**Kick-off: amphibious crawler for shoreline soil tests**

Our survey crews push cone probes by hand on beaches and hire divers for the seabed. We want one remotely driven tracked crawler with a cone penetrometer that does both. We'll build 20 a year for our own teams and repair them ourselves, often beside the van. This is premium equipment: a lost survey day hurts more than a dear part.

**Where it works**
- Dry beach, surf and seabed to 100 m, IP68, in salt water and sand. Storage from -15 to 50 °C.
- Radio control on land, cable control under water.

**Size and handling**
- At most 1.35 m wide and 1.6 m long, and 850 mm high while driving. At least 100 mm ground clearance.
- At most 220 kg without deck load. Two people must be able to split it by hand, with no piece over 75 kg.

**Driving**
- 91 kg of extra equipment on deck, with mean ground pressure of at most 8 kPa.
- At least 1.5 km/h. It must climb and hold on a 20 degree slope fully laden.
- 48 V nominal, to suit our chargers, with an installed rating of 1,350 W. At least two hours' driving per charge, with packs exchanged on the beach.

**Testing**
- Small cone to ASABE S313: 12.83 mm across, on a 9.53 mm rod. Push speed 20 mm/s.
- At least 250 mm into the ground, reading up to 4 MPa on land and 1.5 MPa under water.
- It carries our self-powered logger, a cylinder 53.6 mm across and 490.6 mm long that must stay dry, and records video of each test.
- The test equipment must come off as one unit without tools.

**Safety**
- A bystander must be able to stop it. A lost control link must stop it too. It must not restart by itself.

**Design reasoning**

**1. Loads that size the machine**

I take 197 kg for the crawler and 91 kg on deck: 288 kg, or 2,825 N. On 20 degrees gravity pulls 966 N. I allow 0.2 of the normal force, 531 N, for sand and sliding rails. Each track then needs (966 + 531) / 2 × 0.1395 m = 104 N m. At 100 m every dry housing bears 1 MPa.

**2. Wide tracks, with the batteries inside their loops**

Two tracks, each 381 mm wide with a 532 mm flat run, give 2,825 / (2 × 0.532 × 0.381) = 7.0 kPa. Tracks 250 mm wide would give 10.6 kPa and miss the limit.

The packs sit in the outboard half of each loop. Laid flat under the deck, they would fill 392 of the 457 mm between the tracks and leave only 65 mm beside them for the electronics. In the loops they come out sideways once two thumbscrews and the leads are undone. The electronics hang under the deck.

**3. One sealed drive on each wheel's axis**

A chain drive from the bay would run in sand. I put motor, brake, encoder and reducer in one turned housing on the wheel's axis. The price is that each drive's end cap stands 78 mm into the bay, 115 mm above ground.

- Motor and reducer: 1.75 N m × 80 × 0.93 = 130 N m, against 104 needed. The reducer is rated 140 N m, 280 peak.
- A 26 A current limit holds a jammed track to 250 N m. At the shaft's surface that is 16.7 kN on two keys. With three quarters of their 32 × 3 mm flanks bearing, the pressure is 116 MPa.
- The spring-applied brake holds 2 × 80 = 160 N m. The slope asks for 67.
- Speed: 3,000 / 80 = 37.5 rpm, and 12 pitches of 73 mm a turn give 0.55 m/s.

The shaft runs in two 6206 bearings behind a silicon carbide face seal. A third bearing, 85 × 110 mm, supports the hub in the outer side plate, so both plates share the belt's pull. A dowelled bulkhead keeps them in line. The inner wheel runs on a renewable stainless sleeve, so nothing rubs on the pressure wall.

**4. Guiding and changing the belt**

HDPE sprockets push the belt's lugs, and HDPE rails carry its runs. The rails move more with temperature than their plates. Over 35 °C the end screws, 266 mm from the rail's middle, see about 1.5 mm, so the outer screws stand in slots with 2 mm each way.

The idler slides 15 mm forward for take-up and 50 mm back, which frees about 100 mm of belt to lift the lugs over the wheels. Two jack screws a side set tension and tracking. The servo drive's pressure pod is also the idler's strut. Inboard, a fixed half-round shoe replaces an idler wheel. It drags, most in reverse, and is a wear part.

**5. Flat pressure boxes that don't cave in**

Round bottles resist pressure best but waste the flat space in a track loop. I use milled boxes with posts between floor and lid. The battery's 6 mm floor would span 164 mm alone: 1 × 164² / 12 ÷ (6² / 6) = 374 MPa, above the 276 MPa yield of 6061-T6. With posts at most 90 mm apart in a row, the same strip sees about 113 MPa. Bending at the post heads goes to a pressure test. Eight posts take cell places and leave 104 cells, as 13 in series by 8.

**6. A mast that lies down to travel**

A fixed upright mast would stand about 1.29 m high and fail the 850 mm limit. Mine pivots at the front and lies aft over the deck.

- Tilt: if all 20 kg of payload sat 0.4 m from the pivot, it would need 78 N m. The 2 kN actuator has at least 72.5 mm of lever, so it gives 145 N m. Its screw locks itself.
- Push: a 400 rpm gearmotor turns a 3 mm pitch screw, which gives 20 mm/s. I estimate 800 N after friction, against 600 needed.

Hydraulics would add a pump and hoses. The belt and thrust bearings run in oil slightly above sea pressure, so the screw's seal bears almost no load. The rod passes outside that case, through a well that drains. A button load cell is only pushed, never bent or pulled.

The limit is the crawler's weight. Upright, it holds down about 750 N on land and 330 N under water, both estimates. The computer ends a push at 600 N or 250 N, or at 1 degree of pitch.

**7. Power, leads and stopping**

Each 48 V, 40 Ah pack feeds its own drive and a shared 24 V converter. The M16 wet-mate connectors have a different key angle for each service. Leads pass through grommets and clips, and the mast's leads have slack for its tilt. On the deck's sides hook-and-loop straps hold them, as screwed clips would need a hex key each time the mast comes off.

The mushroom button at the rear opens both battery contactors and removes the drives' enable, so the brakes close. Pulling it out restarts nothing; that takes a console command. The relays need a heartbeat, which must end with the link so that a lost link has the same effect.

**Bought:** belts, motors, reducers, brakes, bearings, seals, actuator, connectors, cells, electronics modules, straps, eye bolts, camera with its diving housing, lamp and gooseneck.

**Making, for 20 a year**
- Side plates: laser-cut, with bearing and dowel seats milled in one set-up to keep them aligned.
- Housings, hubs and shafts: turned. Housing mouths are widened so the O-ring passes the screw holes untouched.
- Pressure boxes: milled from solid. Casting tools wouldn't pay, and pores could leak.
- Deck, yoke and bands: laser-cut and folded, with inside radii no smaller than the sheet's thickness.
- Wheels and rails: milled HDPE. Rollers and bushes: turned acetal.
- The wet aluminium we make is anodised, except most of the mast's mount, which is bare. Five zinc anodes limit corrosion.

**Assembly**
1. Build the drives. Build, seal and vacuum-test the pods and packs.
2. On each inner plate fit the drive and its inner wheel, then close and test the drive. Add drum, spacers, bulkhead and pod, then the outer plate and hub bearing.
3. Add rails, rollers, idler and outer drive wheel. Draw the idler back, work the belt on sideways and tension it. Slide in the pack and fit its bands.
4. Join the pontoons to the deck's two cross tubes with four hand pins.
5. Mount the mast with four hand knobs, and the camera with its lamp.
6. Plug in the leads, close their straps, then test the stop and brakes.

In service the same pins, knobs, thumbscrews and plugs come undone by hand. So do the five lead straps on the deck's sides.

**Check against the brief**

| Target | Verdict |
|---|---|
| Width 1.35 m | Met: 1,222 mm over the band screws |
| Length 1.6 m | Met: 1,334 mm, under 1.45 m at any camera pitch |
| Driving height 850 mm | Met: 790 mm at the camera's lamp, under 810 mm at any camera pitch |
| Clearance 100 mm | Met: 115 mm under the drives |
| 220 kg | Met on estimate: 197 kg |
| Pieces of 75 kg | To be weighed: a pontoon without its pack is about (197 - 34 - 15 - 20) / 2 = 64 kg |
| 91 kg on deck | Strength met: even at the deck's rear edge, 890 N bends it to about 42 MPa, against the 193 MPa yield of 5052-H32. Loose, the load would pull down the 20 degree slope with 305 N, so four M8 eye bolts tie it down. If two of them bear this 18.5 mm above the deck, their threads see 152.5 × 18.5 / 26.5 = 106 MPa, against a yield of 205 MPa. The lashings' own tension comes on top and must be limited. Room is missed with the mast on: mast and antenna leave little. Question to the buyer: must all of it ride along with the mast? |
| 8 kPa | Met: 7.0 kPa as a mean; the rear of the tracks presses harder |
| 1.5 km/h | Met: 2.0 km/h |
| 20 degree slope | Torque met on paper: 130 against 104 N m; brakes 160 against 67. Open: in air it lasts only about 45 minutes at a time, and grip on loose sand is to be tested |
| 48 V, 1,350 W | Met: 2 × 550 + 250 W |
| Two hours | Met on paper: 3.85 kWh lasts 2.85 h at 1,350 W before losses, and on the level the tracks take only 565 N × 0.55 m/s = 311 W |
| 100 m, IP68 | To be tested. Whether surf can shift or tip it must be worked out from its weight under water |
| -15 to 50 °C | To be tested; the rail slots allow it |
| Cone, rod, 20 mm/s | Met: 12.83 mm on 9.53 mm; 400 rpm × 3 mm = 20 mm/s |
| 250 mm depth | Met: 620 mm stroke less 315 mm to the ground leaves 305 mm |
| 4 and 1.5 MPa | To be tested: 600 and 250 N on 129 mm² give 4.6 and 1.9 MPa |
| Logger dry, video | The logger fits: 54 mm bore, 491 mm between the plugs. To be tested: the logger's seals and the housed camera at 100 m. Action cameras in an open frame are mostly rated for 10 to 20 m, and deep water is dark, so the camera has a 100 m diving housing and a 100 m lamp with its own cells. The gooseneck must be tested with their weight: about 0.78 kg, 290 mm out, loads its root with 2.2 N m |
| Test equipment off without tools | Met for the mast: four hand knobs, its plugs and five lead straps come undone by hand, and the split grommets push out so that the plugs pass the deck. The camera comes off separately, by its thumbscrew. Question to the buyer: must it be part of the unit? |
| Radio on land, cable under water | To be tested: it has a radio and a tether port, but the tether itself is still to be chosen |
| Stop and no restart | To be tested |
| Repair beside the van | Not shown: rails and rollers unscrew, but bearings and seals need a press. Spares and a trial belt change are still to be planned |
| Cost | Not costed |

**Weak spots still open**
- In air the motors shed heat poorly. I estimate 45 minutes at rated torque, then about 90 N m without end. A long laden climb at 20 degrees, which needs 104, will then stop until they cool. They need a better heat path or more reduction: 100:1 would give about 112 N m and 1.6 km/h, with the current limit cut to 20 A to spare the reducer.
- The wheel discs bear on only 6 mm of solid rubber beside the belt's windows. If a pressure sum finds that too little, the windows must be narrower.
- The standard rod is slender between nose and ground, so a hard crust needs testing. Before that, its buckling load with 354 mm free below the nose and about 450 mm above it must be calculated; if it is too low, the rod needs a guide nearer the ground.

How the equipment and the mast can share the deck still has to be worked out, once the buyer has answered. The model below doesn't have room for all of it.

design.py (build123d, millimetres) builds the pieces and their assembly, and ends with product, the parts list, where each made piece names the folder of its shop programs. Its other words: bodies: what moves as one, the first standing still; joins: how the copies of a body hold; joints: a tree, each at 0 in the pose drawn; stops: copies that meet at the end of a range; loops: pins that close a linkage; couples: gears, screws, belts and cables; rolls: how it runs on the floor; cables: drawn only; order: each copy with the way it comes from, and how far; show: about six seconds of the product at work; along: threaded on before the wire is fixed; digs: goes into the ground; carries: the load of its use; yearly: how many are made in a year; spec: the ratings, loads, sizes and flows of such a product; drives: what moves each axis; tools: tool points with their payload. Part 1 of 5:

FILE: design.py
"""Amphibious tracked crawler with a tilting cone penetrometer. The front is -x; the left pontoon lies at -y."""

from collections import defaultdict
from contextlib import contextmanager
from functools import cache
from math import asin, atan2, cos, degrees, hypot, pi, radians, sin, tan

from build123d import *


# Running gear. In a pontoon x runs aft, v outboard from the belt's middle, h up from the axles.
AXLE_X, AXLE_Z, GAUGE = 438, 178, 838
GEAR_V, SIDE_PLAY = 130, 2.5  # wheels, rollers, slide rails and shoe all end here, between the belt's guide lugs
WHEEL_R, DISC_T, DISC_EDGE = 134, 20, 2
DISC_V = GEAR_V - DISC_T
CROWN_X, CROWN_H, ROLLER_R = 266, 122, 25
TRACK_W, BELT_T, CORD_DEPTH, CLEAT_H, ROWS = 381, 8, 5.5, 23, 36
CLEATS = ([(-188, -128), (-94, -48), (48, 94), (128, 188)], [(-188, -156), (-96, -64), (-42, 42), (64, 96), (156, 188)])
WINDOW_V, WINDOW_W, DRIVE_LUG_V, LUG_W, LUG_H = 110, 24, 64, 22, 15
GUIDE_LUG_V = GEAR_V + SIDE_PLAY + LUG_W / 2
TEETH, SPROCKET_T, SPROCKET_SEAT, SPROCKET_PCD = 12, 25, 146, 164

# Pontoon frame
PLATE_V, PLATE_T, PLATE_X, PLATE_H, ARM_H = 82, 8, 282, 135, 76
FACE_V = PLATE_V + PLATE_T
SLIDE_RAIL_T, TOP_RAIL_T, RAIL_GRIP, SHOE_GRIP, ROLLER_GRIP = GEAR_V - FACE_V, 30, 22, 26, 25
RAIL_FIXED_X, RAIL_SLOT_L = 24, 12  # a rail is fixed at its middle screws, and has slots under the heads of the others
TOP_RAIL_SCREWS = [(s * x, CROWN_H) for x in (RAIL_FIXED_X, 141, 188) for s in (-1, 1)]
SLIDE_RAIL_SCREWS = [(s * x, -CROWN_H) for x in (RAIL_FIXED_X, 188, CROWN_X) for s in (-1, 1)]
HIGH_SPACERS, LOW_SPACERS = [(-198, 98), (137, 98)], [(-137, -80), (137, -80)]  # 24 and 42 clear of the drive lugs
SPACERS, SPACER_FLATS, SPACER_FLAT_L = HIGH_SPACERS + LOW_SPACERS, 17, 24
BULKHEAD_X, BULKHEAD_H, BULKHEAD_SCREW_H = 291, 144, (-52, 0, 52)
FRAME_DOWEL_H, DOWEL_L, DOWEL_SEAT, DOWEL_SLIP = 26, 12, 7.98, 8.02
ANODE_SPOTS, ANODE_PITCH = [(-140, -50), (232, -50)], 44
OUTER_CLIP, INNER_CLIP, CLIP_REACH, CLIP_R, CLIP_T = (0, 34), (46, -66), 16, 9.5, 1.5
LEAD_CLIP_REACH, LEAD_CLIP_R = 9, 4

# Tension slide
TAKE_UP, SLACKEN = 15, 50  # 1.1% of stretch, and 100 of slack to lift the lugs over the wheels
SLIDE_X, SLIDE_T, SLIDE_WEB = -285, 40, 14
SLIDE_SCREWS = [(x, s * h) for x, h in ((-275, 52), (-275, 26), (-255, 52)) for s in (-1, 1)]
JACK_X, JACK_V, JACK_SCREW_H, JACK_HALF, JACK_L = -216, 104, 10.5, 17, 100
PUSH_X, PUSH_SCREW_H, BLOCK_T, BLOCK_V = -292, 10, 16, 113
POD_D, POD_BORE, POD_L, POD_DEPTH = 134, 120, 110, 92
POD_SCREWS = [(a * 40, b * 56) for a in (-1, 1) for b in (-1, 1)]
POD_PORTS = {"Pack": (26, 26), "Phase": (26, -26), "Data": (-26, -26), "Probe": (-26, 26)}
POD_VENT = (-5, 0)
SERVO_SCREWS = [(a * 38, b * 18) for a in (-1, 1) for b in (-1, 1)]
YOKE_T, YOKE_BEND, YOKE_H, YOKE_X = 6, 9, 70, SLIDE_X - POD_L
YOKE_SCREWS, WET_PROBE = [(a * 35, b * 35) for a in (-1, 1) for b in (-1, 1)], (-58, 58)
SHOE_SCREWS = [(-56 * cos(radians(a)), 56 * sin(radians(a))) for a in (-60, 0, 60)]
AXLE_D, AXLE_STUB_D, AXLE_END_V, ROUND_HUB_PCD, HUB_D, SLIP = 25, 20, 140, 68, 84, 0.04
SIX_BOLT_PCD, HUB_CLOCK, HUB_FLOOR_V = 66, 40, 125
THRUST_T, IDLER_BUSH_L = 2.5, 18
IDLER_HUB_V = AXLE_END_V - THRUST_T - 0.5 - 2 * IDLER_BUSH_L

# Caps of round housings, measured from the lip: screws, a step down, then the O-ring
SPIGOT_SCREW, RELIEF_L, SPIGOT_RING, SPIGOT_L, RELIEF = 9, 13.5, 20, 26, 1.25
SPIGOT_PLAY = 0.1  # a side; hard anodising takes half of it

# Connectors. Each service has its contacts, and a second key at an angle of its own, so that no plug enters another service's socket.
SERVICES = {"Pack": "2 pins 60 V 50 A", "Phase": "3 pins 60 V 50 A and 8 signal pins", "Feed": "2 pins 60 V 15 A and 5 signal pins", "Tilt": "2 pins 30 V 10 A", "Push": "2 pins 30 V 10 A and 4 signal pins",
            "Data": "5 signal pins", "Probe": "3 signal pins", "Position": "3 signal pins", "Sensor": "5 signal pins", "Stop": "10 pins 60 V 2 A", "Tether": "8 pins for Ethernet", "Coax": "coaxial, 50 ohm, 3 GHz"}
KEY_ANGLES = {service: 40 + 25 * k for k, service in enumerate(SERVICES)}
ELBOW_BORE, ELBOW_SCREW, ELBOW_FLANGE, ELBOW_FLANGE_T = 18, 16, (42, 26), 4
FLANGE_RING_D, FLANGE_GROOVE = 21.5, (2.1, 1.15)  # for a 1.5 mm O-ring
SMALL_PLUG_L, SMALL_GRIP, SMALL_NOSE, SMALL_PLUG_D, BUTTON_PLUG_D, FINE_PITCH = 24, 8, 13, 8, 10, 1  # M8 x 1 and M10 x 1

# Track drive
RATIO, SHAFT_D, HOUSING_D, HOUSING_BORE, HOUSING_V = 80, 30, 125, 113, (-230, 2)
PILOT_D, FLANGE_D, FLANGE_T, HOUSING_PCD = 126, 168, 8, 152
BEARING_D, BEARING_W, BEARING_V = 62, 16, (-17, 19)  # 6206
SEAL_SHAFT_D, SEAL_L, SEAT_D, SEAT_BORE, SEAT_L = 35, 42.5, 50, 44, 8.5  # EN 12756, short form
HUB_V, HUB_FLANGE_D, HUB_FLANGE_T, DRUM_WALL_V, DRUM_PCD = 81, 128, 8, (56, 70), 106
SEAL_V, SHOULDER_V, REDUCER_V = HUB_V - SEAL_L, BEARING_V[1] + BEARING_W, HOUSING_V[1] - SPIGOT_L
REDUCER_L, MOTOR_L, BRAKE_L, BRAKE_D, BRAKE_PCD = 86, 92, 24, 60, 50
MOTOR_V = REDUCER_V - REDUCER_L
BRAKE_V = MOTOR_V - MOTOR_L
ENCODER_V = BRAKE_V - BRAKE_L
CAP_FACE_V, CAP_WALL, CAP_ROOM_R, CAP_PORT_R, MOTOR_HOLES, ENCODER_EARS = -268, 14, 42, 29, 69.6, 24
REDUCER_SCREWS = [(50 * cos(radians(a + b)), 50 * sin(radians(a + b))) for a in range(0, 360, 90) for b in (-15, 15)]
KEY_L, KEY_V = 40, {"Reducer key": -46, "Hub key": 102.5}  # DIN 6885 A, 8 x 7, in pairs: 116 MPa on their flanks at peak torque
STUB_V, BEARING_SEAT = -68, (SHAFT_D + 0.01, BEARING_V[0], SHOULDER_V)  # 30 k5
JOURNAL_D, HUB_BEARING_D, HUB_BEARING_W, HUB_BEARING_V = 85, 110, 13, 87.5  # 61817
HUB_SEAT = (JOURNAL_D + 0.01, DRUM_WALL_V[1] + HUB_FLANGE_T, HUB_BEARING_V + HUB_BEARING_W)  # 85 k5
HUB_LAND = (JOURNAL_D - SLIP, HUB_SEAT[2], DISC_V)  # the bearing slips over it, and the outer seal runs on it
CARTRIDGE_D, CARTRIDGE_PCD, CARTRIDGE_FLANGE, CARTRIDGE_V, LIP_SEAL_W = 120, 136, 6, (79, 108), 7
SLEEVE_D, SLEEVE_FLANGE, WHEEL_PLAY = 135, 4, 1.2
WHEEL_BUSH_D, WHEEL_BUSH_PCD, WHEEL_BUSH_FLANGE, WHEEL_BUSH_NOSE = 146, 164, 6, 2
DRUM_V = DRIVE_LUG_V - SPROCKET_T / 2

# Battery box
BOX_L, BOX_H, BOX_D, BOX_X, BOX_MID_H = 420, 196, 84, 30, -8
WALL, LID_T, LID_SPIGOT, ROOM_DEPTH, LID_EDGE, GROOVE_EDGE, POST_D = 16, 6, 2, 78, 6, 11.5, 16
TUB_EDGE = 1.5
SPIGOT_EDGE, CELL_BLOCK_H, CELL_PAD_T = 0.5, 74, 3  # the lid squeezes the pad to 2
BOX_V = FACE_V + LID_T + BOX_D
BAY_W, BAY_FLOOR, BAY_X, BOX_PORT_Z = 44, 25, -172, 45
BOX_DOWELS = [(20, -50), (20, 50)]  # off the middle, so that the box doesn't seat end for end
GUARD_T, GUARD_SCREWS = 2, [(-201, y) for y in (-90, 0, 90)]
CELL_D, CELL_PITCH, CELL_ROWS, ROW_CELLS, CELL_X, FIRST_CELL_X = 21.7, 22.5, 8, 14, 22, -122.5  # the largest 21700 cell
POST_CELLS = [(i, 2) for i in (1, 5, 8, 12)] + [(i, 5) for i in (1, 4, 8, 11)]
CELL_BLOCK_L, CELL_BLOCK_W = BOX_L - 2 * WALL - BAY_W - 0.6, BOX_H - 2 * WALL - 1
BAND_X, BAND_W, BAND_T, TONGUE_T, TONGUE_SCREW, BAR_T, BAR_W, BAR_SCREW_X, THUMB_V = 88, 60, 3, 6, (20, 8), 12, 56, 16, 160
FOOT_H, KEEPER_H, CABLE_SLOT = BOX_MID_H - (BOX_H + BAR_T) / 2, BOX_MID_H + (BOX_H + BAR_T) / 2 + 0.5, (185, 99)
SLOT_L, SLOT_W, BAND_PAD_H = 44, 16, 68
PACK_BOARD, PACK_BOARD_Y, PACK_BOARD_HOLES = (38, 64), -44, [(-14, -27), (14, 27)]
PACK_SOCKETS = {"cells": (14, -12, 90), "contactor": (-2, 26, 0), "vehicle": (4, -27, 0)}  # x, y and turn

# Bay
CROSS_TAPER_L, SOCKET_MOUTH = 8, 3
CROSS_X, CROSS_H, CROSS_D, CROSS_WALL, SOCKET_D, SOCKET_PCD, SOCKET_L, SOCKET_FLANGE, LOCK_PIN_V = (-140, 232), 54, 50, 4, 68, 82, 70, 8, -135
SADDLE_Y, SADDLE_T, SADDLE_SCREW_X, CLAMP_SCREW_X = 140, 20, 22, 34
DECK_X, DECK_W, DECK_T, DECK_BEND, DECK_Z, DECK_LIP = (-295, 405), 356, 5, 6, 318, 36
DECK_CLIPS, CLIP_DROP, CLINCH_D = {-1: (270, 185), 1: (-150, -70, 35)}, 22, 10.5
CASE_L, CASE_W, CASE_D, CASE_X, CASE_PORT_Z = 280, 200, 88, 46, 29
CASE_Z = DECK_Z - DECK_T - LID_T - CASE_D
CASE_PORT_X, CASE_POSTS = (-90, -54, -18, 18, 54, 90), [(-42, 0), (42, 0)]
CASE_PORTS = {-1: ("Data", "Position", "Stop", "Tether", "Tilt", "Feed"), 1: ("Data", "Sensor", "Coax", "Coax", "Push", "Feed")}
CASE_CORNERS = [(a * (CASE_L / 2 - 9), b * (CASE_W / 2 - 9)) for a in (-1, 1) for b in (-1, 1)]
TRAY_Z, TRAY_T, TRAY_POSTS = 42, 3, [(a * 56, b * 62) for a in (-1, 1) for b in (-1, 1)]
SENSOR_BOARD, SENSOR_BOARD_HOLES, BOARD_T, BOARD_LIFT = (60, 120), [(a * 25, b * 55) for a in (-1, 1) for b in (-1, 1)], 1.6, 6
SENSOR_SOCKETS = {"supply": (8, 54, 0), "head": (-10, 54, 0), "computer": (-25, 32, 90), "depth": (-25, 6, 90), "left pack": (-25, -10, 90), "left pod": (-25, -26, 90), "main": (-25, -40, 90),
                  "actuator": (-14, -55, 0), "stop": (0, -55, 0), "gyro": (14, -55, 0),
                  "relay": (25, -40, 90), "switch": (25, -26, 90), "right pod": (25, -12, 90), "right pack": (25, 4, 90), "navigation": (25, 20, 90), "radio": (25, 34, 90), "enable": (25, 44, 90)}
ANTENNA_AT, DECK_CABLE_AT = (120, 135), (-108, 112)
PANEL_X, PANEL_W, PANEL_LIP, PANEL_SCREWS = (360, 560), 120, 60, [(392, -45), (392, 45)]
SWITCH_DROP, STOP_Y, MAIN_SWITCH_Y, STOP_TRAVEL = 36, -26, 32, 5
SWITCH_Z = DECK_Z - DECK_T - SWITCH_DROP

# Modules on two ears: length between the ears, width, height, middle x and y, turn
BAY_MODULES = {"Contactor": (34, 36, 44, BAY_X, 16, 90), "Fuse holder": (22, 22, 22, BAY_X, 58, 0)}
FLOOR_MODULES = {"Converter": (61, 58, 14, -88, 0, 90), "Gyro": (56, 56, 24, 0, 0, 90), "Payload driver": (70, 50, 20, 86, 0, 90), "Payload relay": (30, 24, 16, 0, -54, 0)}
TRAY_MODULES = {"Computer": (96, 54, 24, -89, 0, 90), "Network switch": (40, 36, 14, 90, -46, 0), "Navigation unit": (36, 33, 12, 90, 0, 0), "Radio": (40, 36, 16, 90, 46, 0)}
MODULES = BAY_MODULES | FLOOR_MODULES | TRAY_MODULES

# Payload mount
PIVOT_X, PIVOT_Z, STOW = -192, 390, 1
PIVOT_D, PIVOT_SEAT = 12, 15
MOUNT_W, MOUNT_H, MOUNT_WALL, MOUNT_X, MOUNT_Z = 80, 40, 3, (-140, 385), 370
BASE_X, BASE_T, BASE_SCREW_X, KNOB_Y = (-172, 350), 10, 18, (84, 125)
CHEEK_T, CHEEK_BOLTS, CHEEK_SCREWS = 6, [(-152, 364), (-152, 388)], [(-112, 362), (-112, 378)]
RAM_Y, RAM_FOOT, RAM_EYE, RAM_D, FORK_GAP, FORK_LUG = -78.5, (360, 430), (77, 74), 52, 17, 8
CLEVIS_BOLTS = [(356, 379), (348, 361), (376, 361)]
CLEVIS_STEP_Y, PAD_X, PAD_T = -83, 365, 4
TIE_X, TIE_W, TIED_LEAD = (-84, 255, 316), 4.8, (-43, 372)

# Mast. u runs along the beam from the pivot, w up from it.
HEAD_W, HEAD_U, HEAD_FLOOR_U, TENON_U, EAR_Y, EAR_U, COVER_T = 114, (-16, 46), 30, 76, 43, 14, 4
BEAM, BEAM_WALL, BEAM_W, BEAM_END_U = 76, 3, 52, 836
CONE_D, CONE_ANGLE, ROD_D = 12.83, 30, 9.53  # ASABE S313, the small cone and its rod
CONE_L = round(1.5 + (CONE_D / 2 - 0.2) / tan(radians(CONE_ANGLE / 2)), 1)
ROD_W, SCREW_W, MOTOR_W, ROD_U, PUSH_STROKE, LEAD = 39, 69, 139, (-50, 760), 620, 3
GAUGE_D, GAUGE_L, GAUGE_CROWN, GAUGE_LEAD_W, THRUST_PLATE_T, CARRIAGE_L = 26, 26, 50, 30, 8, 80  # the load cell and what carries it
ROD_BORE, ROD_GUIDE_L, ROD_FLOAT, WASHER_T, ROD_BOLT_HEAD, WIPER_D, WIPER_L = 9.8, 10, 0.3, 1.6, 4, 16, 4
GAUGE_U = ROD_U[1] + WASHER_T + ROD_BOLT_HEAD
THRUST_PLATE_U = GAUGE_U + GAUGE_L
CARRIAGE_SCREWS = [(s * 20, w) for w in (32, 50) for s in (-1, 1)]
TROUGH_U, TROUGH_L, TROUGH_T, TROUGH_LIP, TROUGH_W, TROUGH_SLOT = 440, 724, 8, 3, 50, 14  # the load cell's lead hangs in it
TROUGH_SCREWS, TROUGH_SCREW_W, BIGHT_U = [s * u for u in (110, 290) for s in (-1, 1)], 30, 413
HOME_U, GAUGE_SOCKET, BEAM_DRAINS, DRAIN_D = 796, (812, 29), (-12, 12), 10
SCREW_BEARING_SEAT, KEEPER_T, KEEPER_SCREWS = 21.98, 4, [(-16, 0), (16, 0)]
SUMP_HALF, SUMP_R, SUMP_SLANT, SUMP_TOP, SUMP_CORNER, SUMP_RING = 27, 18.5, 34, 166, 9, 2.7  # the belt case, and how far outside it its O-ring lies
FACE_GROOVE, CAN_RING_D, WELL_U, NOSE_PILOT = (2.8, 1.5), 70, -8, 13
COVER_SCREWS = [(0, MOTOR_W + 49)] + [(y, w) for y in (-49, 49) for w in (MOTOR_W, 74, 24)]
BRACKET_BOLTS, TENON_SCREWS = [(14, 57), (14, 124)], [(61, 30), (61, 74)]
PROBE_AT, COMPENSATOR_AT, HEAD_CLIP = (8, 131), (15, 97), (30, 50)  # u and w on the head's right side
TAIL_PAD_U = (735, 839)
STRIP_U, STRIP_W, STRIP_PITCH, CAP_SCREW_U, CAP_SCREW_W = -6, 90, 56, 828, 76
CAN_U, CAN_FLOOR_U, CAN_BORE, CAN_FLAT, CAN_PORT_U, CAN_R, CAN_WAIST_L = (46, 200), 62, 78, 48, 80, 54, 12
CAN_BLANK_U, CAN_BLANKS, FILL_U, FILL_ANGLE = 68, (30, 150, 210, 330), 24, 135
CAN_SEAL_D, CAN_SEAL_L, GEARMOTOR_SHAFT_D = 22, 7, 12  # the lead screw has a like seal
CAN_PCD, GEARMOTOR_PCD, NOSE_PCD, PULLEY_U, PULLEY_D, NUT_SCREW_Y = 54, 64, 36, 6, 28, 17
SHIELD_T, SHIELD_U, SONDE_D, SONDE_U = 1.5, (255, 839), 64, (267, 810)
SONDE_BORE, SONDE_SEAT, SONDE_SEAT_L = 54, 54.5, SPIGOT_L + 1
SONDE_W = BEAM_W + BEAM / 2 + SHIELD_T + SONDE_D / 2
EYE_L, EYE_NECK, EYE_Z, EYE_FLAT, EYE_TURN = 86, 22, 54, 14, 30
EYE_GROOVE, EYE_GROOVE_W, EYE_GROOVE_FLOOR = (-8, 16), 4, 25
STRAP_U, STRAP_W, TAPE_U = (358, 704), 32, 230

# Gooseneck and camera
NECK_START, NECK_Y, NECK_RISE, NECK_RUN, NECK_R, NECK_TOP, NECK_D = (-322, 301), -40, 32, 223, 215, 47, 17
NECK_SCREWS = [(-277, NECK_Y + s * 14) for s in (-1, 1)]
NECK_END = (NECK_START[0] - NECK_RUN * cos(radians(NECK_RISE)) - NECK_R * (1 - sin(radians(NECK_RISE))), NECK_START[1] + NECK_RUN * sin(radians(NECK_RISE)) + NECK_R * cos(radians(NECK_RISE)) + NECK_TOP - 25)
FERRULE_L, FINGER_H, CAMERA_PITCH, TRIPOD_D = 26, 17, 8, 6.35  # 1/4-20 UNC
LAMP_SPOT = (3, 0, 84)  # on top of the camera's housing

# Metric threads: pitch, clearance hole, countersink
PITCH = {3: 0.5, 4: 0.7, 5: 0.8, 6: 1, 8: 1.25, 10: 1.5, 12: 1.5, 16: 1.5}
CLEAR = {3: 3.4, 4: 4.5, 5: 5.5, 6: 6.6, 8: 9}
SINK = {4: 8.96, 5: 11.2, 6: 13.44, 8: 17.92}
X, Y, Z = Vector(1, 0, 0), Vector(0, 1, 0), Vector(0, 0, 1)
ON_FLOOR = (Align.CENTER, Align.CENTER, Align.MIN)


# Features that many pieces share

def facing(at, way, ahead=None):
    """The place with its z along way and its x along ahead."""
    way = Vector(way).normalized()
    if ahead is None:
        ahead = X if abs(way.X) < 0.9 else Y
    return Location(Plane(Vector(at), Vector(ahead) - way * way.dot(Vector(ahead)), way))


def circle_of(pcd, count, start=0):
    return [(pcd / 2 * cos(radians(start + 360 * k / count)), pcd / 2 * sin(radians(start + 360 * k / count))) for k in range(count)]


def broken(corners):
    """A polygon's points; a third number chamfers that corner."""
    points = []
    for k, corner in enumerate(corners):
        here = Vector(*corner[:2])
        near = [Vector(*corners[j % len(corners)][:2]) for j in (k - 1, k + 1)]
        points += [here + (p - here).normalized() * corner[2] for p in near] if len(corner) > 2 else [here]
    return points


def sketch_of(corners, plane=Plane.XY):
    """A face from a polygon; a third number rounds that corner."""
    with BuildSketch(plane) as sketch:
        Polygon(*[c[:2] for c in corners], align=None)
        for c in corners:
            if len(c) > 2:
                fillet(sketch.vertices().sort_by_distance((*c[:2], 0))[0], c[2])
    return sketch.sketch


def half_section(corners):
    with BuildSketch(Plane.XZ) as sketch:
        Polygon(*broken(corners), align=None)
    return sketch.sketch


def turn(*corners, mode=Mode.ADD):
    """Revolves (radius, z, chamfer) corners about z."""
    revolve(half_section(corners), Axis.Z, mode=mode)


def ring(bore, outside, z0, z1, edge=0.3):
    turn((bore / 2, z0, edge), (outside / 2, z0, edge), (outside / 2, z1, edge), (bore / 2, z1, edge))


@cache
def cutter(*corners):
    with BuildPart(mode=Mode.PRIVATE) as body:
        turn(*corners)
    return body.part


def sink(spots, way, *corners):
    """Cuts a turned shape at each spot; way points out of the metal."""
    tool = cutter(*corners)
    add([facing(p, way(p) if callable(way) else way) * tool for p in spots], mode=Mode.SUBTRACT)


def holes(spots, d, depth, way=Z):
    sink(spots, way, (0, 1), (d / 2, 1), (d / 2, -depth), (0, -depth))


def tapped(spots, m, depth, way=Z):
    """Blind thread, with its core hole three pitches deeper."""
    core, end = round(m - PITCH[m], 1) / 2, depth + 3 * PITCH[m]
    sink(spots, way, (0, 1), (m / 2, 1), (m / 2, -depth), (core, -depth), (core, -end), (0, -end - 0.6 * core))


def countersunk(spots, m, depth, way=Z):
    sink(spots, way, (0, 1), (SINK[m] / 2 + 1, 1), (CLEAR[m] / 2, (CLEAR[m] - SINK[m]) / 2), (CLEAR[m] / 2, -depth), (0, -depth))


def seat(spots, d, depth, way=Z, lead=0.5):
    """A bore with a lead-in."""
    sink(spots, way, (0, 1), (d / 2 + lead + 1, 1), (d / 2, -lead), (d / 2, -depth), (0, -depth))


def level(spots, z):
    return [(*p, z) for p in spots]


def outward(p):
    return Vector(p[0], p[1], 0)


def folded(t, r, x0, x1, up0, up1):
    """Section of a sheet that lies on z = 0 from x0 to x1, with flanges that rise to up0 and up1."""
    left = [(x0 + t, t, r), (x0 + t, up0), (x0, up0), (x0, 0, r + t)] if up0 else [(x0, t), (x0, 0)]
    right = [(x1, 0, r + t), (x1, up1), (x1 - t, up1), (x1 - t, t, r)] if up1 else [(x1, 0), (x1, t)]
    return sketch_of(left + right, Plane.XZ)


def from_lip(corners, lip, way):
    return [(c[0], lip + way * c[1], *c[2:]) for c in corners]


def cap_mouth(bore, lip, way):
    """Corners of a housing's bore from its lip inward. It is wider where the screws break in, so that the O-ring passes their holes untouched."""
    r = bore / 2
    return from_lip([(r + RELIEF, 0, 0.8), (r + RELIEF, RELIEF_L), (r, RELIEF_L + 2 * RELIEF)], lip, way)


def cap_pilot(bore):
    return bore / 2 + RELIEF - SPIGOT_PLAY


def cap_spigot(bore, lip, way, cord):
    """Corners of a cap's spigot from the lip to its tip; the O-ring has 22% squeeze."""
    r, root, half, step = bore / 2 - SPIGOT_PLAY, bore / 2 - round(0.78 * cord, 1), round(0.68 * cord, 1), RELIEF_L - 0.5
    groove = [(r, SPIGOT_RING - half), (root, SPIGOT_RING - half), (root, SPIGOT_RING + half), (r, SPIGOT_RING + half)]
    return from_lip([(cap_pilot(bore), 0), (cap_pilot(bore), step), (r, step + 2 * RELIEF), *groove, (r, SPIGOT_L, 1)], lip, way)


def elbow_port(at, way, across, wall):
    """A plain bore between two threads, which set the direction of the connector's elbow."""
    holes([at], ELBOW_BORE, wall, way)
    tapped([Vector(at) + across * s * ELBOW_SCREW for s in (-1, 1)], 4, 7, way)


def face_groove(d, z, way, size=FACE_GROOVE):
    """For an O-ring; way is 1 where the metal lies over z."""
    half, floor = size[0] / 2, z + way * size[1]
    turn((d / 2 - half, z), (d / 2 - half, floor), (d / 2 + half, floor), (d / 2 + half, z), mode=Mode.SUBTRACT)


def hub_keyways(z0, z1):
    with Locations((0, 0, z0)):
        Box(SHAFT_D + 2 * 3.3, 8, z1 - z0, align=ON_FLOOR, mode=Mode.SUBTRACT)  # DIN 6885, 8 x 7, two opposite


def lid_screws(length, width, along, across, inset):
    xs = [(length - 2 * inset) * (k / (along - 1) - 0.5) for k in range(along)]
    ys = [(width - 2 * inset) * (k / (across - 1) - 0.5) for k in range(across)]
    return [(x, s * (width / 2 - LID_EDGE)) for x in xs for s in (-1, 1)] + [(s * (length / 2 - LID_EDGE), y) for y in ys for s in (-1, 1)]


def seal_line(length, width, corner, thick):
    """The band that a lid's O-ring lies in."""
    with BuildSketch() as band:
        for grow, mode in ((thick / 2, Mode.ADD), (-thick / 2, Mode.SUBTRACT)):
            RectangleRounded(length - 2 * (GROOVE_EDGE - grow), width - 2 * (GROOVE_EDGE - grow), corner + WALL - GROOVE_EDGE + grow, mode=mode)
    return band.sketch


def ears(name):
    length, _, _, x, y, angle = MODULES[name]
    return [(x + s * (length / 2 + 5) * cos(radians(angle)), y + s * (length / 2 + 5) * sin(radians(angle))) for s in (-1, 1)]


def cell_spot(i, j):
    """The rows nest like a honeycomb."""
    return FIRST_CELL_X + (i + j % 2 / 2) * CELL_PITCH, (j - (CELL_ROWS - 1) / 2) * CELL_PITCH * sin(radians(60))


BOX_CORNER, CASE_CORNER = 12, 20
BOX_SCREWS, CASE_SCREWS = lid_screws(BOX_L, BOX_H, 6, 3, 26), lid_screws(CASE_L, CASE_W, 4, 2, 48)
BOX_POSTS = [cell_spot(*c) for c in POST_CELLS]
PACK_BOARD_POSTS = [(BAY_X + x, PACK_BOARD_Y + y) for x, y in PACK_BOARD_HOLES]


# Track and wheels

# The belt leaves the flat of each run at this angle to meet the wheels.
CROWN_ANGLE = atan2(CROWN_H, AXLE_X - CROWN_X) - asin((WHEEL_R - ROLLER_R) / hypot(CROWN_H, AXLE_X - CROWN_X))


def belt_line(lift):
    """The loop that lies lift outside the belt's inner face, from the rear over the top."""
    spot = lambda x, h, r, a: Vector(x + (r + lift) * sin(a), h + (r + lift) * cos(a))
    wheel = [spot(AXLE_X, 0, WHEEL_R, a) for a in (pi / 2, pi / 4, CROWN_ANGLE)]
    crown = [spot(CROWN_X, CROWN_H, ROLLER_R, a) for a in (CROWN_ANGLE, CROWN_ANGLE / 2, 0)]
    edges = []
    for sx, sh in ((1, 1), (-1, 1), (-1, -1), (1, -1)):
        w, c = ([Vector(sx * p.X, sh * p.Y) for p in points] for points in (wheel, crown))
        runs = [w, [w[2], c[0]], c, [c[2], Vector(0, c[2].Y)]]
        for run in runs if sx == sh else [r[::-1] for r in runs[::-1]]:
            edges.append(Edge.make_three_point_arc(*run) if len(run) == 3 else Edge.make_line(*run))
    return edges


def belt_places(shift):
    """One place a row: x along the belt, y outward from its inner face."""
    edges, places = belt_line(CORD_DEPTH), []
    for k in range(ROWS):
        s = (k + shift) * sum(e.length for e in edges) / ROWS
        for edge in edges:
            if s <= edge.length:
                break
            s -= edge.length
        way = edge.tangent_at(s / edge.length)
        places.append(Location(Plane(edge.position_at(s / edge.length) - way.cross(Z) * CORD_DEPTH, -way, Z)))
    return places


def cleat_row(blocks):
    top, ridge = BELT_T + CLEAT_H, BELT_T + 5
    outline = [(BELT_T - 2, TRACK_W / 2 - 1), (BELT_T - 2, 1 - TRACK_W / 2), (ridge, 1 - TRACK_W / 2)]
    for v0, v1 in blocks:
        mid = (v0 + v1) / 2
        outline += [(ridge, v0), (top, v0 + 4), (top, mid - 4), (top - 5, mid), (top, mid + 4), (top, v1 - 4), (ridge, v1)]
    with BuildPart(mode=Mode.PRIVATE) as row:
        extrude(sketch_of(outline + [(ridge, TRACK_W / 2 - 1)], Plane.YZ), 12, both=True)
        extrude(sketch_of([(-11, BELT_T - 2), (11, BELT_T - 2), (4.5, top), (-4.5, top)]), TRACK_W / 2, both=True, mode=Mode.INTERSECT)
    return row.part


@cache
def make_track():
    """Endless rubber track: cleats over cross rods, two rows of windows, drive lugs and guide lugs."""
    # Between the windows it has stainless clips, which slide on rails and shoe
    rows = [cleat_row(blocks) for blocks in CLEATS]
    with BuildPart() as lug:
        with BuildSketch(Plane.XZ.offset(-2)):
            Rectangle(27, LUG_W)
        with BuildSketch(Plane.XZ.offset(LUG_H)):
            Rectangle(13, 16)
        loft(ruled=True)
    with BuildPart() as window:
        Box(40, 30, WINDOW_W)
    with BuildPart() as track:
        with BuildSketch():
            add(Face(Wire(belt_line(BELT_T)), [Wire(belt_line(0))]))
        extrude(amount=TRACK_W / 2, both=True)
        add([at * Pos(0, 0, v) * window.part for at in belt_places(0.5) for v in (-WINDOW_V, WINDOW_V)], mode=Mode.SUBTRACT)
        add([at * rows[k % 2] for k, at in enumerate(belt_places(0))]
            + [at * Pos(0, 0, s * v) * lug.part for at in belt_places(0) for v in (DRIVE_LUG_V, GUIDE_LUG_V) for s in (-1, 1)])
    return track.part


@cache
def make_sprocket():
    root = WHEEL_R - LUG_H - 2
    pocket = sketch_of([(WHEEL_R + 2, -16.5), (WHEEL_R + 2, 16.5), (root, 8, 5.5), (root, -8, 5.5)])
    with BuildPart() as sprocket:
        with BuildSketch():
            Circle(WHEEL_R)
            with PolarLocations(0, TEETH):
                add(pocket, mode=Mode.SUBTRACT)
        extrude(amount=SPROCKET_T)
        seat([(0, 0, SPROCKET_T)], SPROCKET_SEAT, SPROCKET_T)
        holes(level(circle_of(SPROCKET_PCD, 6), SPROCKET_T), CLEAR[6], SPROCKET_T)
        holes(level(circle_of(SPROCKET_PCD, 6), SPROCKET_T), 12, 4)
    return sprocket.part


def disc(bore):
    turn((bore / 2, 0), (WHEEL_R, 0), (WHEEL_R, DISC_T, DISC_EDGE), (bore / 2, DISC_T, 0.5))


@cache
def make_drive_disc():
    with BuildPart() as wheel:
        disc(46)
        countersunk(level(circle_of(SIX_BOLT_PCD, 6, HUB_CLOCK), DISC_T), 8, DISC_T)
    return wheel.part


@cache
def make_idler_disc():
    with BuildPart() as wheel:
        disc(42)
        holes(level(circle_of(ROUND_HUB_PCD, 6, HUB_CLOCK), DISC_T), 5, DISC_T)
    return wheel.part


@cache
def make_inner_disc():
    with BuildPart() as wheel:
        disc(WHEEL_BUSH_D)
        holes(level(circle_of(WHEEL_BUSH_PCD, 6), DISC_T), 5, DISC_T)
    return wheel.part


@cache
def make_wheel_bush():
    """Screwed to the inner disc; water lubricates it. At -20 C it shrinks and the disc closes on it, which leaves 0.4 of its play."""
    bore, r, rim, nose = (SLEEVE_D + WHEEL_PLAY) / 2, WHEEL_BUSH_D / 2 - 0.1, WHEEL_BUSH_PCD / 2 + 8, -DISC_T - WHEEL_BUSH_NOSE
    with BuildPart() as bush:
        turn((bore, nose, 0.3), (r, nose, 0.5), (r, 0), (rim, 0), (rim, WHEEL_BUSH_FLANGE, 0.5), (bore, WHEEL_BUSH_FLANGE, 0.3))
        holes(level(circle_of(WHEEL_BUSH_PCD, 6), WHEEL_BUSH_FLANGE), CLEAR[5], WHEEL_BUSH_FLANGE)
    return bush.part


@cache
def make_six_bolt_hub():
    """Takes the shaft's torque by two keys, and gives it to the drum by its flange and to the outer disc. Its journal runs in the outer plate's bearing. z is v."""
    back, (ground, face, step), r, land = DRUM_WALL_V[1], HUB_SEAT, HUB_FLANGE_D / 2 - 0.03, HUB_LAND[0] / 2
    with BuildPart() as hub:
        turn((28, back, 0.5), (r, back, 1), (r, face, 0.5), (ground / 2, face), (ground / 2, step), (land, step + 1), (land, DISC_V, 1), (22.95, DISC_V), (22.95, GEAR_V + 1, 0.5), (19, GEAR_V + 1, 0.5),
             (19, HUB_FLOOR_V), (SHAFT_D / 2, HUB_FLOOR_V), (SHAFT_D / 2, HUB_V, 0.3), (28, HUB_V))
        hub_keyways(HUB_V, HUB_FLOOR_V)
        countersunk(level(circle_of(DRUM_PCD, 6), face), 8, HUB_FLANGE_T)
        tapped(level(circle_of(SIX_BOLT_PCD, 6, HUB_CLOCK), DISC_V), 8, 12)
    return hub.part


@cache
def make_round_hub():
    """z is v."""
    floor, end = IDLER_HUB_V + 2 * IDLER_BUSH_L, GEAR_V + 17
    with BuildPart() as hub:
        turn((15, IDLER_HUB_V, 0.5), (20.95, IDLER_HUB_V, 1), (20.95, GEAR_V), (HUB_D / 2, GEAR_V), (HUB_D / 2, GEAR_V + 6, 1), (24, GEAR_V + 6), (24, end, 1), (18, end, 0.5), (18, floor), (15, floor, 0.5))
        countersunk(level(circle_of(ROUND_HUB_PCD, 6, HUB_CLOCK), GEAR_V + 6), 5, 6)
    return hub.part


@cache
def make_idler_bush():
    """Captive between the thrust washers. Pressing and swelling take 0.13 off its bore."""
    with BuildPart() as bush:
        ring(AXLE_D + 0.22, 30.08, 0, IDLER_BUSH_L, 0.5)
    return bush.part


@cache
def make_thrust_washer():
    with BuildPart() as washer:
        ring(AXLE_D + 0.2, 35, 0, THRUST_T)
    return washer.part


@cache
def make_end_washer():
    with BuildPart() as washer:
        ring(CLEAR[8], 35, 0, 3)
    return washer.part


@cache
def make_idler_axle():
    r, stub, shoulder = (AXLE_D - SLIP) / 2, (AXLE_STUB_D - SLIP) / 2, YOKE_T - FACE_V
    with BuildPart() as axle:
        turn((0, 0.5 - FACE_V), (stub, 0.5 - FACE_V, 0.5), (stub, shoulder), (r, shoulder, 0.5), (r, AXLE_END_V, 0.5), (0, AXLE_END_V))
        tapped([(0, 0, AXLE_END_V)], 8, 16)
        tapped([(0, 0, 0.5 - FACE_V)], 8, 16, -Z)
    return axle.part


@cache
def make_return_roller():
    """Spans the belt's windows, with solid rubber on both sides of them."""
    end, floor = GEAR_V - FACE_V - 0.3, ROLLER_GRIP - 0.6
    with BuildPart() as roller:
        turn((5.1, 0, 0.5), (12, 0), (12, 1), (ROLLER_R, 1, 1), (ROLLER_R, end, 1), (8.5, end, 0.5), (8.5, floor), (5.1, floor, 0.5))
    return roller.part


@cache
def make_guide_shoe():
    """Fixed half wheel that carries the belt's inboard side round the front."""
    with BuildPart() as shoe:
        with BuildSketch():
            Circle(WHEEL_R)
            Rectangle(WHEEL_R, 2 * WHEEL_R, align=(Align.MIN, Align.CENTER), mode=Mode.SUBTRACT)
            Circle(20, mode=Mode.SUBTRACT)
        extrude(amount=SLIDE_RAIL_T)
        rail_holes(SHOE_SCREWS, SLIDE_RAIL_T, SHOE_GRIP)
    return shoe.part


# Pontoon frame

def side_plate(end_r):
    """What both side plates have: outline, slide slots and the holes of rails, spacers, bulkhead, rollers and jack."""
    top = [(AXLE_X, ARM_H), (PLATE_X, ARM_H, 10), (PLATE_X, PLATE_H, 12), (-PLATE_X, PLATE_H, 12), (-PLATE_X, ARM_H, 6), (SLIDE_X - TAKE_UP - 4, ARM_H, 8)]
    with BuildSketch(mode=Mode.PRIVATE) as plate:
        add(sketch_of(top + [(c[0], -c[1], *c[2:]) for c in top[::-1]]))
        with Locations((AXLE_X, 0)):
            Circle(end_r)
        with Locations([(x + (SLACKEN - TAKE_UP) / 2, h) for x, h in SLIDE_SCREWS]):
            SlotCenterToCenter(SLACKEN + TAKE_UP, 8.4, mode=Mode.SUBTRACT)
        with Locations(SPACERS + [(BULKHEAD_X, h) for h in BULKHEAD_SCREW_H]):
            Circle(CLEAR[8] / 2, mode=Mode.SUBTRACT)
        with Locations([(BULKHEAD_X, s * FRAME_DOWEL_H) for s in (-1, 1)]):
            Circle(DOWEL_SLIP / 2, mode=Mode.SUBTRACT)
        with Locations(TOP_RAIL_SCREWS + SLIDE_RAIL_SCREWS + [(s * CROWN_X, CROWN_H) for s in (-1, 1)]):
            Circle(4, mode=Mode.SUBTRACT)
        with Locations([(JACK_X, s * JACK_SCREW_H) for s in (-1, 1)]):
            Circle(3, mode=Mode.SUBTRACT)
    extrude(plate.sketch, PLATE_T / 2, both=True)


@cache
def make_outer_plate():
    with BuildPart() as plate:
        side_plate(ARM_H)
        with BuildSketch():
            with Locations(CABLE_SLOT):
                SlotOverall(SLOT_L, SLOT_W)
        extrude(amount=PLATE_T, both=True, mode=Mode.SUBTRACT)
        holes([(AXLE_X, 0, PLATE_T / 2)], CARTRIDGE_D, PLATE_T)
        holes([(AXLE_X + x, h, PLATE_T / 2) for x, h in circle_of(CARTRIDGE_PCD, 6)], 5, PLATE_T)
        holes([(*OUTER_CLIP, PLATE_T / 2)], 4, PLATE_T)
        holes([(BOX_X + x, BOX_MID_H + y, PLATE_T / 2) for x, y in BOX_DOWELS], DOWEL_SEAT, PLATE_T)
        holes([(a * BAND_X + b * BAR_SCREW_X, h, PLATE_T / 2) for a in (-1, 1) for b in (-1, 1) for h in (FOOT_H, KEEPER_H)], CLEAR[6], PLATE_T)
    return plate.part


@cache
def make_inner_plate():
    with BuildPart() as plate:
        side_plate(FLANGE_D / 2 + 2)
        with BuildSketch():
            with Locations([(CASE_X + s * 68, 11) for s in (-1, 1)]):
                RectangleRounded(116, 146, 20)
        extrude(amount=PLATE_T, both=True, mode=Mode.SUBTRACT)
        holes([(AXLE_X, 0, PLATE_T / 2)], PILOT_D, PLATE_T)
        holes([(AXLE_X + x, h, PLATE_T / 2) for x, h in circle_of(HOUSING_PCD, 8)], 6, PLATE_T)
        holes([(x + a, CROSS_H + b, PLATE_T / 2) for x in CROSS_X for a, b in circle_of(SOCKET_PCD, 4, 45)], 8, PLATE_T)
        holes([(x + s * ANODE_PITCH / 2, h, PLATE_T / 2) for x, h in ANODE_SPOTS for s in (-1, 1)], 5, PLATE_T)
        holes([(*INNER_CLIP, PLATE_T / 2)], 4, PLATE_T)
    return plate.part


@cache
def make_frame_spacer():
    with BuildPart() as spacer:
        turn((0, -PLATE_V), (10, -PLATE_V, 0.5), (10, PLATE_V, 0.5), (0, PLATE_V))
        for way in (Z, -Z):
            tapped([way * PLATE_V], 8, 14, way)
        with Locations([(s * (SPACER_FLATS / 2 + 2), 0, 0) for s in (-1, 1)]):
            Box(4, 20, SPACER_FLAT_L, mode=Mode.SUBTRACT)
    return spacer.part


@cache
def make_bulkhead():
    """Its dowels set the outer plate's bearing in line with the inner plate's drive."""
    with BuildPart() as bulkhead:
        with BuildSketch():
            Rectangle(2 * PLATE_V, BULKHEAD_H)
            RectangleRounded(2 * PLATE_V - 52, BULKHEAD_H - 28, 14, mode=Mode.SUBTRACT)
        extrude(amount=BLOCK_T / 2, both=True)
        for s in (-1, 1):
            tapped([(s * PLATE_V, h, 0) for h in BULKHEAD_SCREW_H], 8, 14, X * s)
            holes([(s * PLATE_V, a * FRAME_DOWEL_H, 0) for a in (-1, 1)], DOWEL_SEAT, 26, X * s)
    return bulkhead.part


def rail_holes(spots, thick, grip=RAIL_GRIP):
    holes(level(spots, thick), CLEAR[8], thick)
    holes(level(spots, thick), 18, thick - grip)


def slotted(spots):
    return [(x, h) for x, h in spots if abs(x) > RAIL_FIXED_X]


def rail_slots(spots):
    """Polyethylene grows and shrinks far more than the plate that it is screwed to."""
    with BuildSketch(mode=Mode.PRIVATE) as slots:
        with Locations(slotted(spots)):
            SlotOverall(RAIL_SLOT_L, CLEAR[8])
    extrude(slots.sketch, RAIL_GRIP, mode=Mode.SUBTRACT)


@cache
def make_slide_rail():
    """Bears on the lower run over its windows; the battery rests on it. Its notches pass the battery's feet and flat test flange, but not the connector of a pack that is upside down."""
    sole, top, notch = -CROWN_H - ROLLER_R, BOX_MID_H - BOX_H / 2, (BAND_X - BAR_W / 2 - 7, 18 - BOX_X - BAY_X)
    with BuildPart() as rail:
        with BuildSketch() as outline:
            with Locations((0, (sole + top) / 2)):
                Rectangle(2 * CROWN_X, top - sole)
            with Locations([(s * CROWN_X, -CROWN_H) for s in (-1, 1)]):
                Circle(ROLLER_R)
            fillet([v for v in outline.vertices() if abs(v.Y - top) < 0.01 and abs(v.X) < CROWN_X - 1], 7)
            with Locations([(s * sum(notch) / 2, top) for s in (-1, 1)]):
                RectangleRounded(notch[1] - notch[0], 2 * BAR_T, 6.5, mode=Mode.SUBTRACT)
        extrude(amount=SLIDE_RAIL_T)
        rail_holes(SLIDE_RAIL_SCREWS, SLIDE_RAIL_T)
        rail_slots(SLIDE_RAIL_SCREWS)
    return rail.part


@cache
def make_top_rail():
    top, end = CROWN_H + ROLLER_R, CROWN_X - ROLLER_R - 6
    with BuildPart() as rail:
        extrude(sketch_of([(-end, top - 40, 4), (end, top - 40, 4), (end, top, 15), (-end, top, 15)]), TOP_RAIL_T)
        rail_holes(TOP_RAIL_SCREWS, TOP_RAIL_T)
        rail_slots(TOP_RAIL_SCREWS)
    return rail.part


# Tension slide

def slide_plate(front):
    """Its notch clears the jack's nut, and stops on the jack block."""
    rear, stop = SLIDE_X + SLIDE_T + 2, JACK_X - BLOCK_T / 2 - SLACKEN
    top = [(PUSH_X + BLOCK_T / 2, 9, 2), (stop, 9, 1), (stop, JACK_HALF + 0.5, 2), (rear, JACK_HALF + 0.5, 3), (rear, ARM_H, 6), *front]
    extrude(sketch_of(top + [(c[0], -c[1], *c[2:]) for c in top[::-1]]), PLATE_T / 2, both=True, dir=Z)
    holes(level(SLIDE_SCREWS, PLATE_T / 2), CLEAR[8], PLATE_T)
    holes([(PUSH_X, s * PUSH_SCREW_H, PLATE_T / 2) for s in (-1, 1)], 5, PLATE_T)


@cache
def make_tension_plate():
    """Clamps the slide on the outer side, and carries the axle beside the wheel."""
    with BuildPart() as plate:
        slide_plate([(-325, ARM_H, 30), (-AXLE_X - 32, 28, 24)])
        holes([(-AXLE_X, 0, PLATE_T / 2)], AXLE_D, PLATE_T)
    return plate.part

@cache
def make_clamp_plate():
    with BuildPart() as plate:
        slide_plate([(PUSH_X - 10, ARM_H, 6)])
    return plate.part


@cache
def make_jack_block():
    high = BLOCK_V - FACE_V
    with BuildPart() as block:
        with BuildSketch():
            RectangleRounded(BLOCK_T, 2 * JACK_HALF, 2)
        extrude(amount=high)
        holes([(0, s * JACK_SCREW_H, high) for s in (-1, 1)], CLEAR[6], high)
        holes([(BLOCK_T / 2, 0, JACK_V - FACE_V)], 8, BLOCK_T, X)
    return block.part


@cache
def make_push_block():
    high = BLOCK_V - FACE_V - PLATE_T
    with BuildPart() as block:
        with BuildSketch():
            RectangleRounded(BLOCK_T, 2 * PUSH_SCREW_H + 14, 2)
        extrude(amount=high)
        holes([(0, s * PUSH_SCREW_H, high) for s in (-1, 1)], CLEAR[5], high)
        holes([(BLOCK_T / 2, 0, JACK_V - FACE_V - PLATE_T)], 8.4, BLOCK_T, X)
    return block.part


POD_SEAL_D = POD_BORE + 5.6


@cache
def make_slide_block():
    """Slides between the side plates, and is the lid of the pod. z points forward."""
    half = PLATE_V - 0.15
    with BuildPart() as block:
        with BuildSketch():
            RectangleRounded(2 * half, BULKHEAD_H, 3)
        extrude(amount=-SLIDE_T)
        turn((0, 0), (POD_BORE / 2 - 0.1, 0), (POD_BORE / 2 - 0.1, 3, 0.5), (0, 3))
        face_groove(POD_SEAL_D, 0, -1)
        with BuildSketch(Plane.XY.offset(-SLIDE_T)):
            RectangleRounded(112, 130, 12)
        extrude(amount=SLIDE_T - SLIDE_WEB, mode=Mode.SUBTRACT)
        holes(level(POD_SCREWS, 0), CLEAR[6], SLIDE_WEB)
        holes(level([*POD_PORTS.values(), POD_VENT], 3), 16, SLIDE_WEB + 3)
        for s in (-1, 1):
            tapped([(s * half, h, SLIDE_X - x) for x, h in SLIDE_SCREWS], 8, 16, X * s)
    return block.part


@cache
def make_pod():
    """One-atmosphere bottle of the servo drive, and the strut of the idler."""
    r = POD_D / 2
    with BuildPart() as pod:
        turn((POD_BORE / 2, 0, 0.5), (r + 8, 0, 1), (r + 8, 20, 1), (r, 20), (r, POD_L, 4), (0, POD_L), (0, POD_DEPTH), (POD_BORE / 2, POD_DEPTH))
        tapped(level(POD_SCREWS, 0), 6, 13, -Z)
        tapped(level(YOKE_SCREWS, POD_L), 6, 12)
        tapped(level(SERVO_SCREWS, POD_DEPTH), 4, 9, -Z)
    return pod.part


@cache
def make_yoke():
    reach = YOKE_X + AXLE_X
    with BuildPart() as yoke:
        extrude(folded(YOKE_T, YOKE_BEND, -FACE_V, FACE_V, reach + YOKE_H, reach + YOKE_H), YOKE_H, both=True)
        with BuildSketch(Plane.YZ):
            Rectangle(2 * YOKE_H, 2 * reach)
            with Locations((0, reach)):
                Circle(YOKE_H)
        extrude(amount=FACE_V, both=True, mode=Mode.INTERSECT)
        holes(level(YOKE_SCREWS, YOKE_T), CLEAR[6], YOKE_T)
        holes([(WET_PROBE[0], s * WET_PROBE[1], YOKE_T) for s in (-1, 1)], 12.5, YOKE_T)
        holes([(FACE_V, 0, reach)], AXLE_D, YOKE_T, X)
        holes([(-FACE_V, 0, reach)], AXLE_STUB_D, YOKE_T, -X)
        holes([(-FACE_V, h, reach - x) for x, h in SHOE_SCREWS], CLEAR[8], YOKE_T, -X)
    return yoke.part


# Track drive: z is v.

NOSE_SCREW_V, CAP_SCREW_V, FLANGE_V = HOUSING_V[1] - SPIGOT_SCREW, HOUSING_V[0] + SPIGOT_SCREW, -FACE_V - FLANGE_T
CIRCLIP_V, CIRCLIP_T = -GEAR_V - WHEEL_BUSH_FLANGE - 0.3, 2.8


def radial(count, r, z, start=0):
    return level(circle_of(2 * r, count, start), z)


@cache
def make_drive_housing():
    (v0, v1), r, pilot = HOUSING_V, HOUSING_D / 2, PILOT_D / 2 - SPIGOT_PLAY
    with BuildPart() as housing:
        turn((r, v0, 1), (r, FLANGE_V), (FLANGE_D / 2, FLANGE_V, 0.5), (FLANGE_D / 2, -FACE_V, 0.5), (pilot, -FACE_V), (pilot, -PLATE_V), (r, 1 - PLATE_V), (r, v1, 1),
             *cap_mouth(HOUSING_BORE, v1, -1), *cap_mouth(HOUSING_BORE, v0, 1)[::-1])
        holes(level(circle_of(HOUSING_PCD, 8), -FACE_V), CLEAR[6], FLANGE_T)
        countersunk(radial(8, r - 0.3, NOSE_SCREW_V) + radial(4, r - 0.3, CAP_SCREW_V, 45), 5, 7, outward)
    return housing.part


@cache
def make_wheel_sleeve():
    """Renewable journal of the inner disc, under the housing's screws: nothing rubs on the pressure wall."""
    bore, r, face, shoulder, groove = HOUSING_D / 2 + 0.1, SLEEVE_D / 2, FLANGE_V - SLEEVE_FLANGE, 0.3 + WHEEL_BUSH_NOSE - DISC_V, CIRCLIP_V - CIRCLIP_T - 0.2
    with BuildPart() as sleeve:
        turn((bore, FLANGE_V, 1), (FLANGE_D / 2, FLANGE_V, 0.5), (FLANGE_D / 2, face, 0.5), (r + 2.9, face), (r + 2.9, shoulder), (r, shoulder),
             (r, CIRCLIP_V), (r - 2, CIRCLIP_V), (r - 2, groove), (r, groove), (r, groove - 4, 1), (bore, groove - 4, 0.5))
        holes(level(circle_of(HOUSING_PCD, 8), FLANGE_V), CLEAR[6], SLEEVE_FLANGE)
    return sleeve.part


@cache
def make_nose_cap():
    """Carries the reducer, both output bearings and the seal's seat."""
    bore, lip, end = BEARING_D / 2 - 0.01, HOUSING_V[1], SEAL_V + SEAT_L
    with BuildPart() as cap:
        turn((bore, REDUCER_V, 1), *cap_spigot(HOUSING_BORE, lip, -1, 3)[::-1], (HOUSING_D / 2, lip), (HOUSING_D / 2, lip + 5, 1), (38, lip + 5), (38, end, 1),
             (SEAT_D / 2, end, 1.5), (SEAT_D / 2, SEAL_V), (SEAT_BORE / 2, SEAL_V), (SEAT_BORE / 2, SHOULDER_V), (bore, SHOULDER_V))
        tapped(level(REDUCER_SCREWS, REDUCER_V), 5, 13.5, -Z)
        tapped(radial(8, cap_pilot(HOUSING_BORE), NOSE_SCREW_V), 5, 13, outward)
    return cap.part


@cache
def make_end_cap():
    """Its cup holds brake, encoder and the leads' service loops."""
    lip, floor = HOUSING_V[0], CAP_FACE_V + CAP_WALL
    with BuildPart() as cap:
        turn((0, CAP_FACE_V), (HOUSING_D / 2, CAP_FACE_V, 1.5), (HOUSING_D / 2, lip), *cap_spigot(HOUSING_BORE, lip, 1, 3), (CAP_ROOM_R, lip + SPIGOT_L, 1), (CAP_ROOM_R, floor), (0, floor))
        elbow_port((-CAP_PORT_R, 0, CAP_FACE_V), -Z, Y, CAP_WALL)
        holes([(CAP_PORT_R, 0, CAP_FACE_V)], 16, CAP_WALL, -Z)
        tapped(radial(4, cap_pilot(HOUSING_BORE), CAP_SCREW_V, 45), 5, 9, outward)
    return cap.part


@cache
def make_output_shaft():
    r, ground, sealed, groove, end = (SHAFT_D - SLIP) / 2, BEARING_SEAT[0] / 2, SEAL_SHAFT_D / 2, BEARING_V[0], HUB_FLOOR_V - 1
    with BuildPart() as shaft:
        turn((0, STUB_V), (r, STUB_V, 1), (r, groove - 1.6), (14.3, groove - 1.6), (14.3, groove), (ground, groove), (ground, SHOULDER_V), (sealed, SHOULDER_V, 0.3),
             (sealed, HUB_V - 2), (sealed - 0.7, HUB_V), (r, HUB_V), (r, end, 1), (0, end))
        with BuildSketch(*[Plane((s * (SHAFT_D / 2 - 4), 0, v), Z, X * s) for v in KEY_V.values() for s in (-1, 1)]):
            SlotOverall(KEY_L, 8)
        extrude(amount=5, mode=Mode.SUBTRACT)
        tapped([(0, 0, end)], 8, 15)
    return shaft.part


@cache
def make_bearing_spacer():
    with BuildPart() as spacer:
        ring(SHAFT_D + 0.1, 36, 0, BEARING_V[1] - BEARING_V[0] - BEARING_W)
    return spacer.part


@cache
def make_drum():
    """Turns round the housing, carries both sprockets and keeps rope off the shaft."""
    r, end, (inside, outside) = SPROCKET_SEAT / 2 - 0.05, DRUM_V + SPROCKET_T, DRUM_WALL_V
    with BuildPart() as drum:
        turn((68, -end, 1), (r, -end, 1), (r, -DRUM_V), (90, -DRUM_V), (90, 10 - DRUM_V), (72, 10 - DRUM_V), (72, DRUM_V - 10), (90, DRUM_V - 10), (90, DRUM_V), (r, DRUM_V), (r, end, 1),
             (HUB_FLANGE_D / 2, end, 0.5), (HUB_FLANGE_D / 2, outside), (30, outside, 0.5), (30, inside, 0.5), (68, inside))
        holes(level(circle_of(DRUM_PCD, 6), outside), 8, outside - inside)
        for way in (1, -1):
            holes(level(circle_of(SPROCKET_PCD, 6), way * DRUM_V), 6, 10, Z * way)
    return drum.part


@cache
def make_bearing_cartridge():
    """Holds the hub's bearing in the outer plate, in grease between two lip seals, so that the belt's pull stands between both plates."""
    (v0, v1), bore, r, rim, face = CARTRIDGE_V, HUB_BEARING_D / 2 - 0.01, CARTRIDGE_D / 2 - 0.05, CARTRIDGE_PCD / 2 + 6, FACE_V + CARTRIDGE_FLANGE
    rib = [(bore, HUB_BEARING_V), (bore - 3, HUB_BEARING_V), (bore - 3, v0 + LIP_SEAL_W), (bore, v0 + LIP_SEAL_W)]
    with BuildPart() as cartridge:
        turn((bore, v0, 0.8), (r, v0, 1), (r, FACE_V), (rim, FACE_V, 0.5), (rim, face, 0.5), (r, face), (r, v1, 0.5), (bore, v1, 0.8), *rib)
        holes(level(circle_of(CARTRIDGE_PCD, 6), face), CLEAR[5], CARTRIDGE_FLANGE)
    return cartridge.part


# Battery box: z runs inboard from its outer face.

def tub(length, width, deep, corner, screws):
    """Block with the lid's seal groove and threads."""
    with BuildSketch(mode=Mode.PRIVATE) as outline:
        RectangleRounded(length, width, 3)
    block = extrude(outline.sketch, deep)
    chamfer(block.faces().sort_by(Axis.Z)[0].edges(), TUB_EDGE)
    extrude(Pos(0, 0, deep) * seal_line(length, width, corner, FACE_GROOVE[0]), -FACE_GROOVE[1], mode=Mode.SUBTRACT)
    tapped(level(screws, deep), 4, 12)


@cache
def make_battery_tub():
    with BuildPart() as box:
        tub(BOX_L, BOX_H, BOX_D, BOX_CORNER, BOX_SCREWS)
        with BuildSketch(Plane.XY.offset(BAY_FLOOR)):
            RectangleRounded(BOX_L - 2 * WALL, BOX_H - 2 * WALL, BOX_CORNER)
        extrude(amount=BOX_D, mode=Mode.SUBTRACT)
        with BuildSketch(Plane.XY.offset(BOX_D - ROOM_DEPTH)):
            with Locations((CELL_X, 0)):
                RectangleRounded(BOX_L - 2 * WALL - BAY_W, BOX_H - 2 * WALL, BOX_CORNER)
        extrude(amount=BOX_D, mode=Mode.SUBTRACT)
        with BuildSketch():
            with Locations((-179, 0)):
                RectangleRounded(24, 160, 5.5)  # finger recess
        extrude(amount=12, mode=Mode.SUBTRACT)
        tapped(level(GUARD_SCREWS, 0), 5, 10, -Z)
        tapped(level([p for name in BAY_MODULES for p in ears(name)] + PACK_BOARD_POSTS, BAY_FLOOR), 3, 6)
        for s in (-1, 1):
            elbow_port((BAY_X, s * BOX_H / 2, BOX_PORT_Z), Y * s, Z, WALL)
        holes([(BOX_L / 2, 0, BOX_PORT_Z)], 16, WALL, X)  # relief valve
    return box.part


def lid(length, width, corner, screws):
    """Its spigot holds the tub's walls apart under water, so that the screws bear no shear."""
    with BuildSketch(mode=Mode.PRIVATE) as spigot:
        RectangleRounded(length - 2 * WALL - 0.2, width - 2 * WALL - 0.2, corner - 0.1)
    chamfer(extrude(spigot.sketch, -LID_SPIGOT).faces().sort_by(Axis.Z)[0].edges(), SPIGOT_EDGE)
    with BuildSketch(mode=Mode.PRIVATE) as outline:
        RectangleRounded(length, width, 3)
    extrude(outline.sketch, LID_T)
    countersunk(level(screws, LID_T), 4, LID_T)
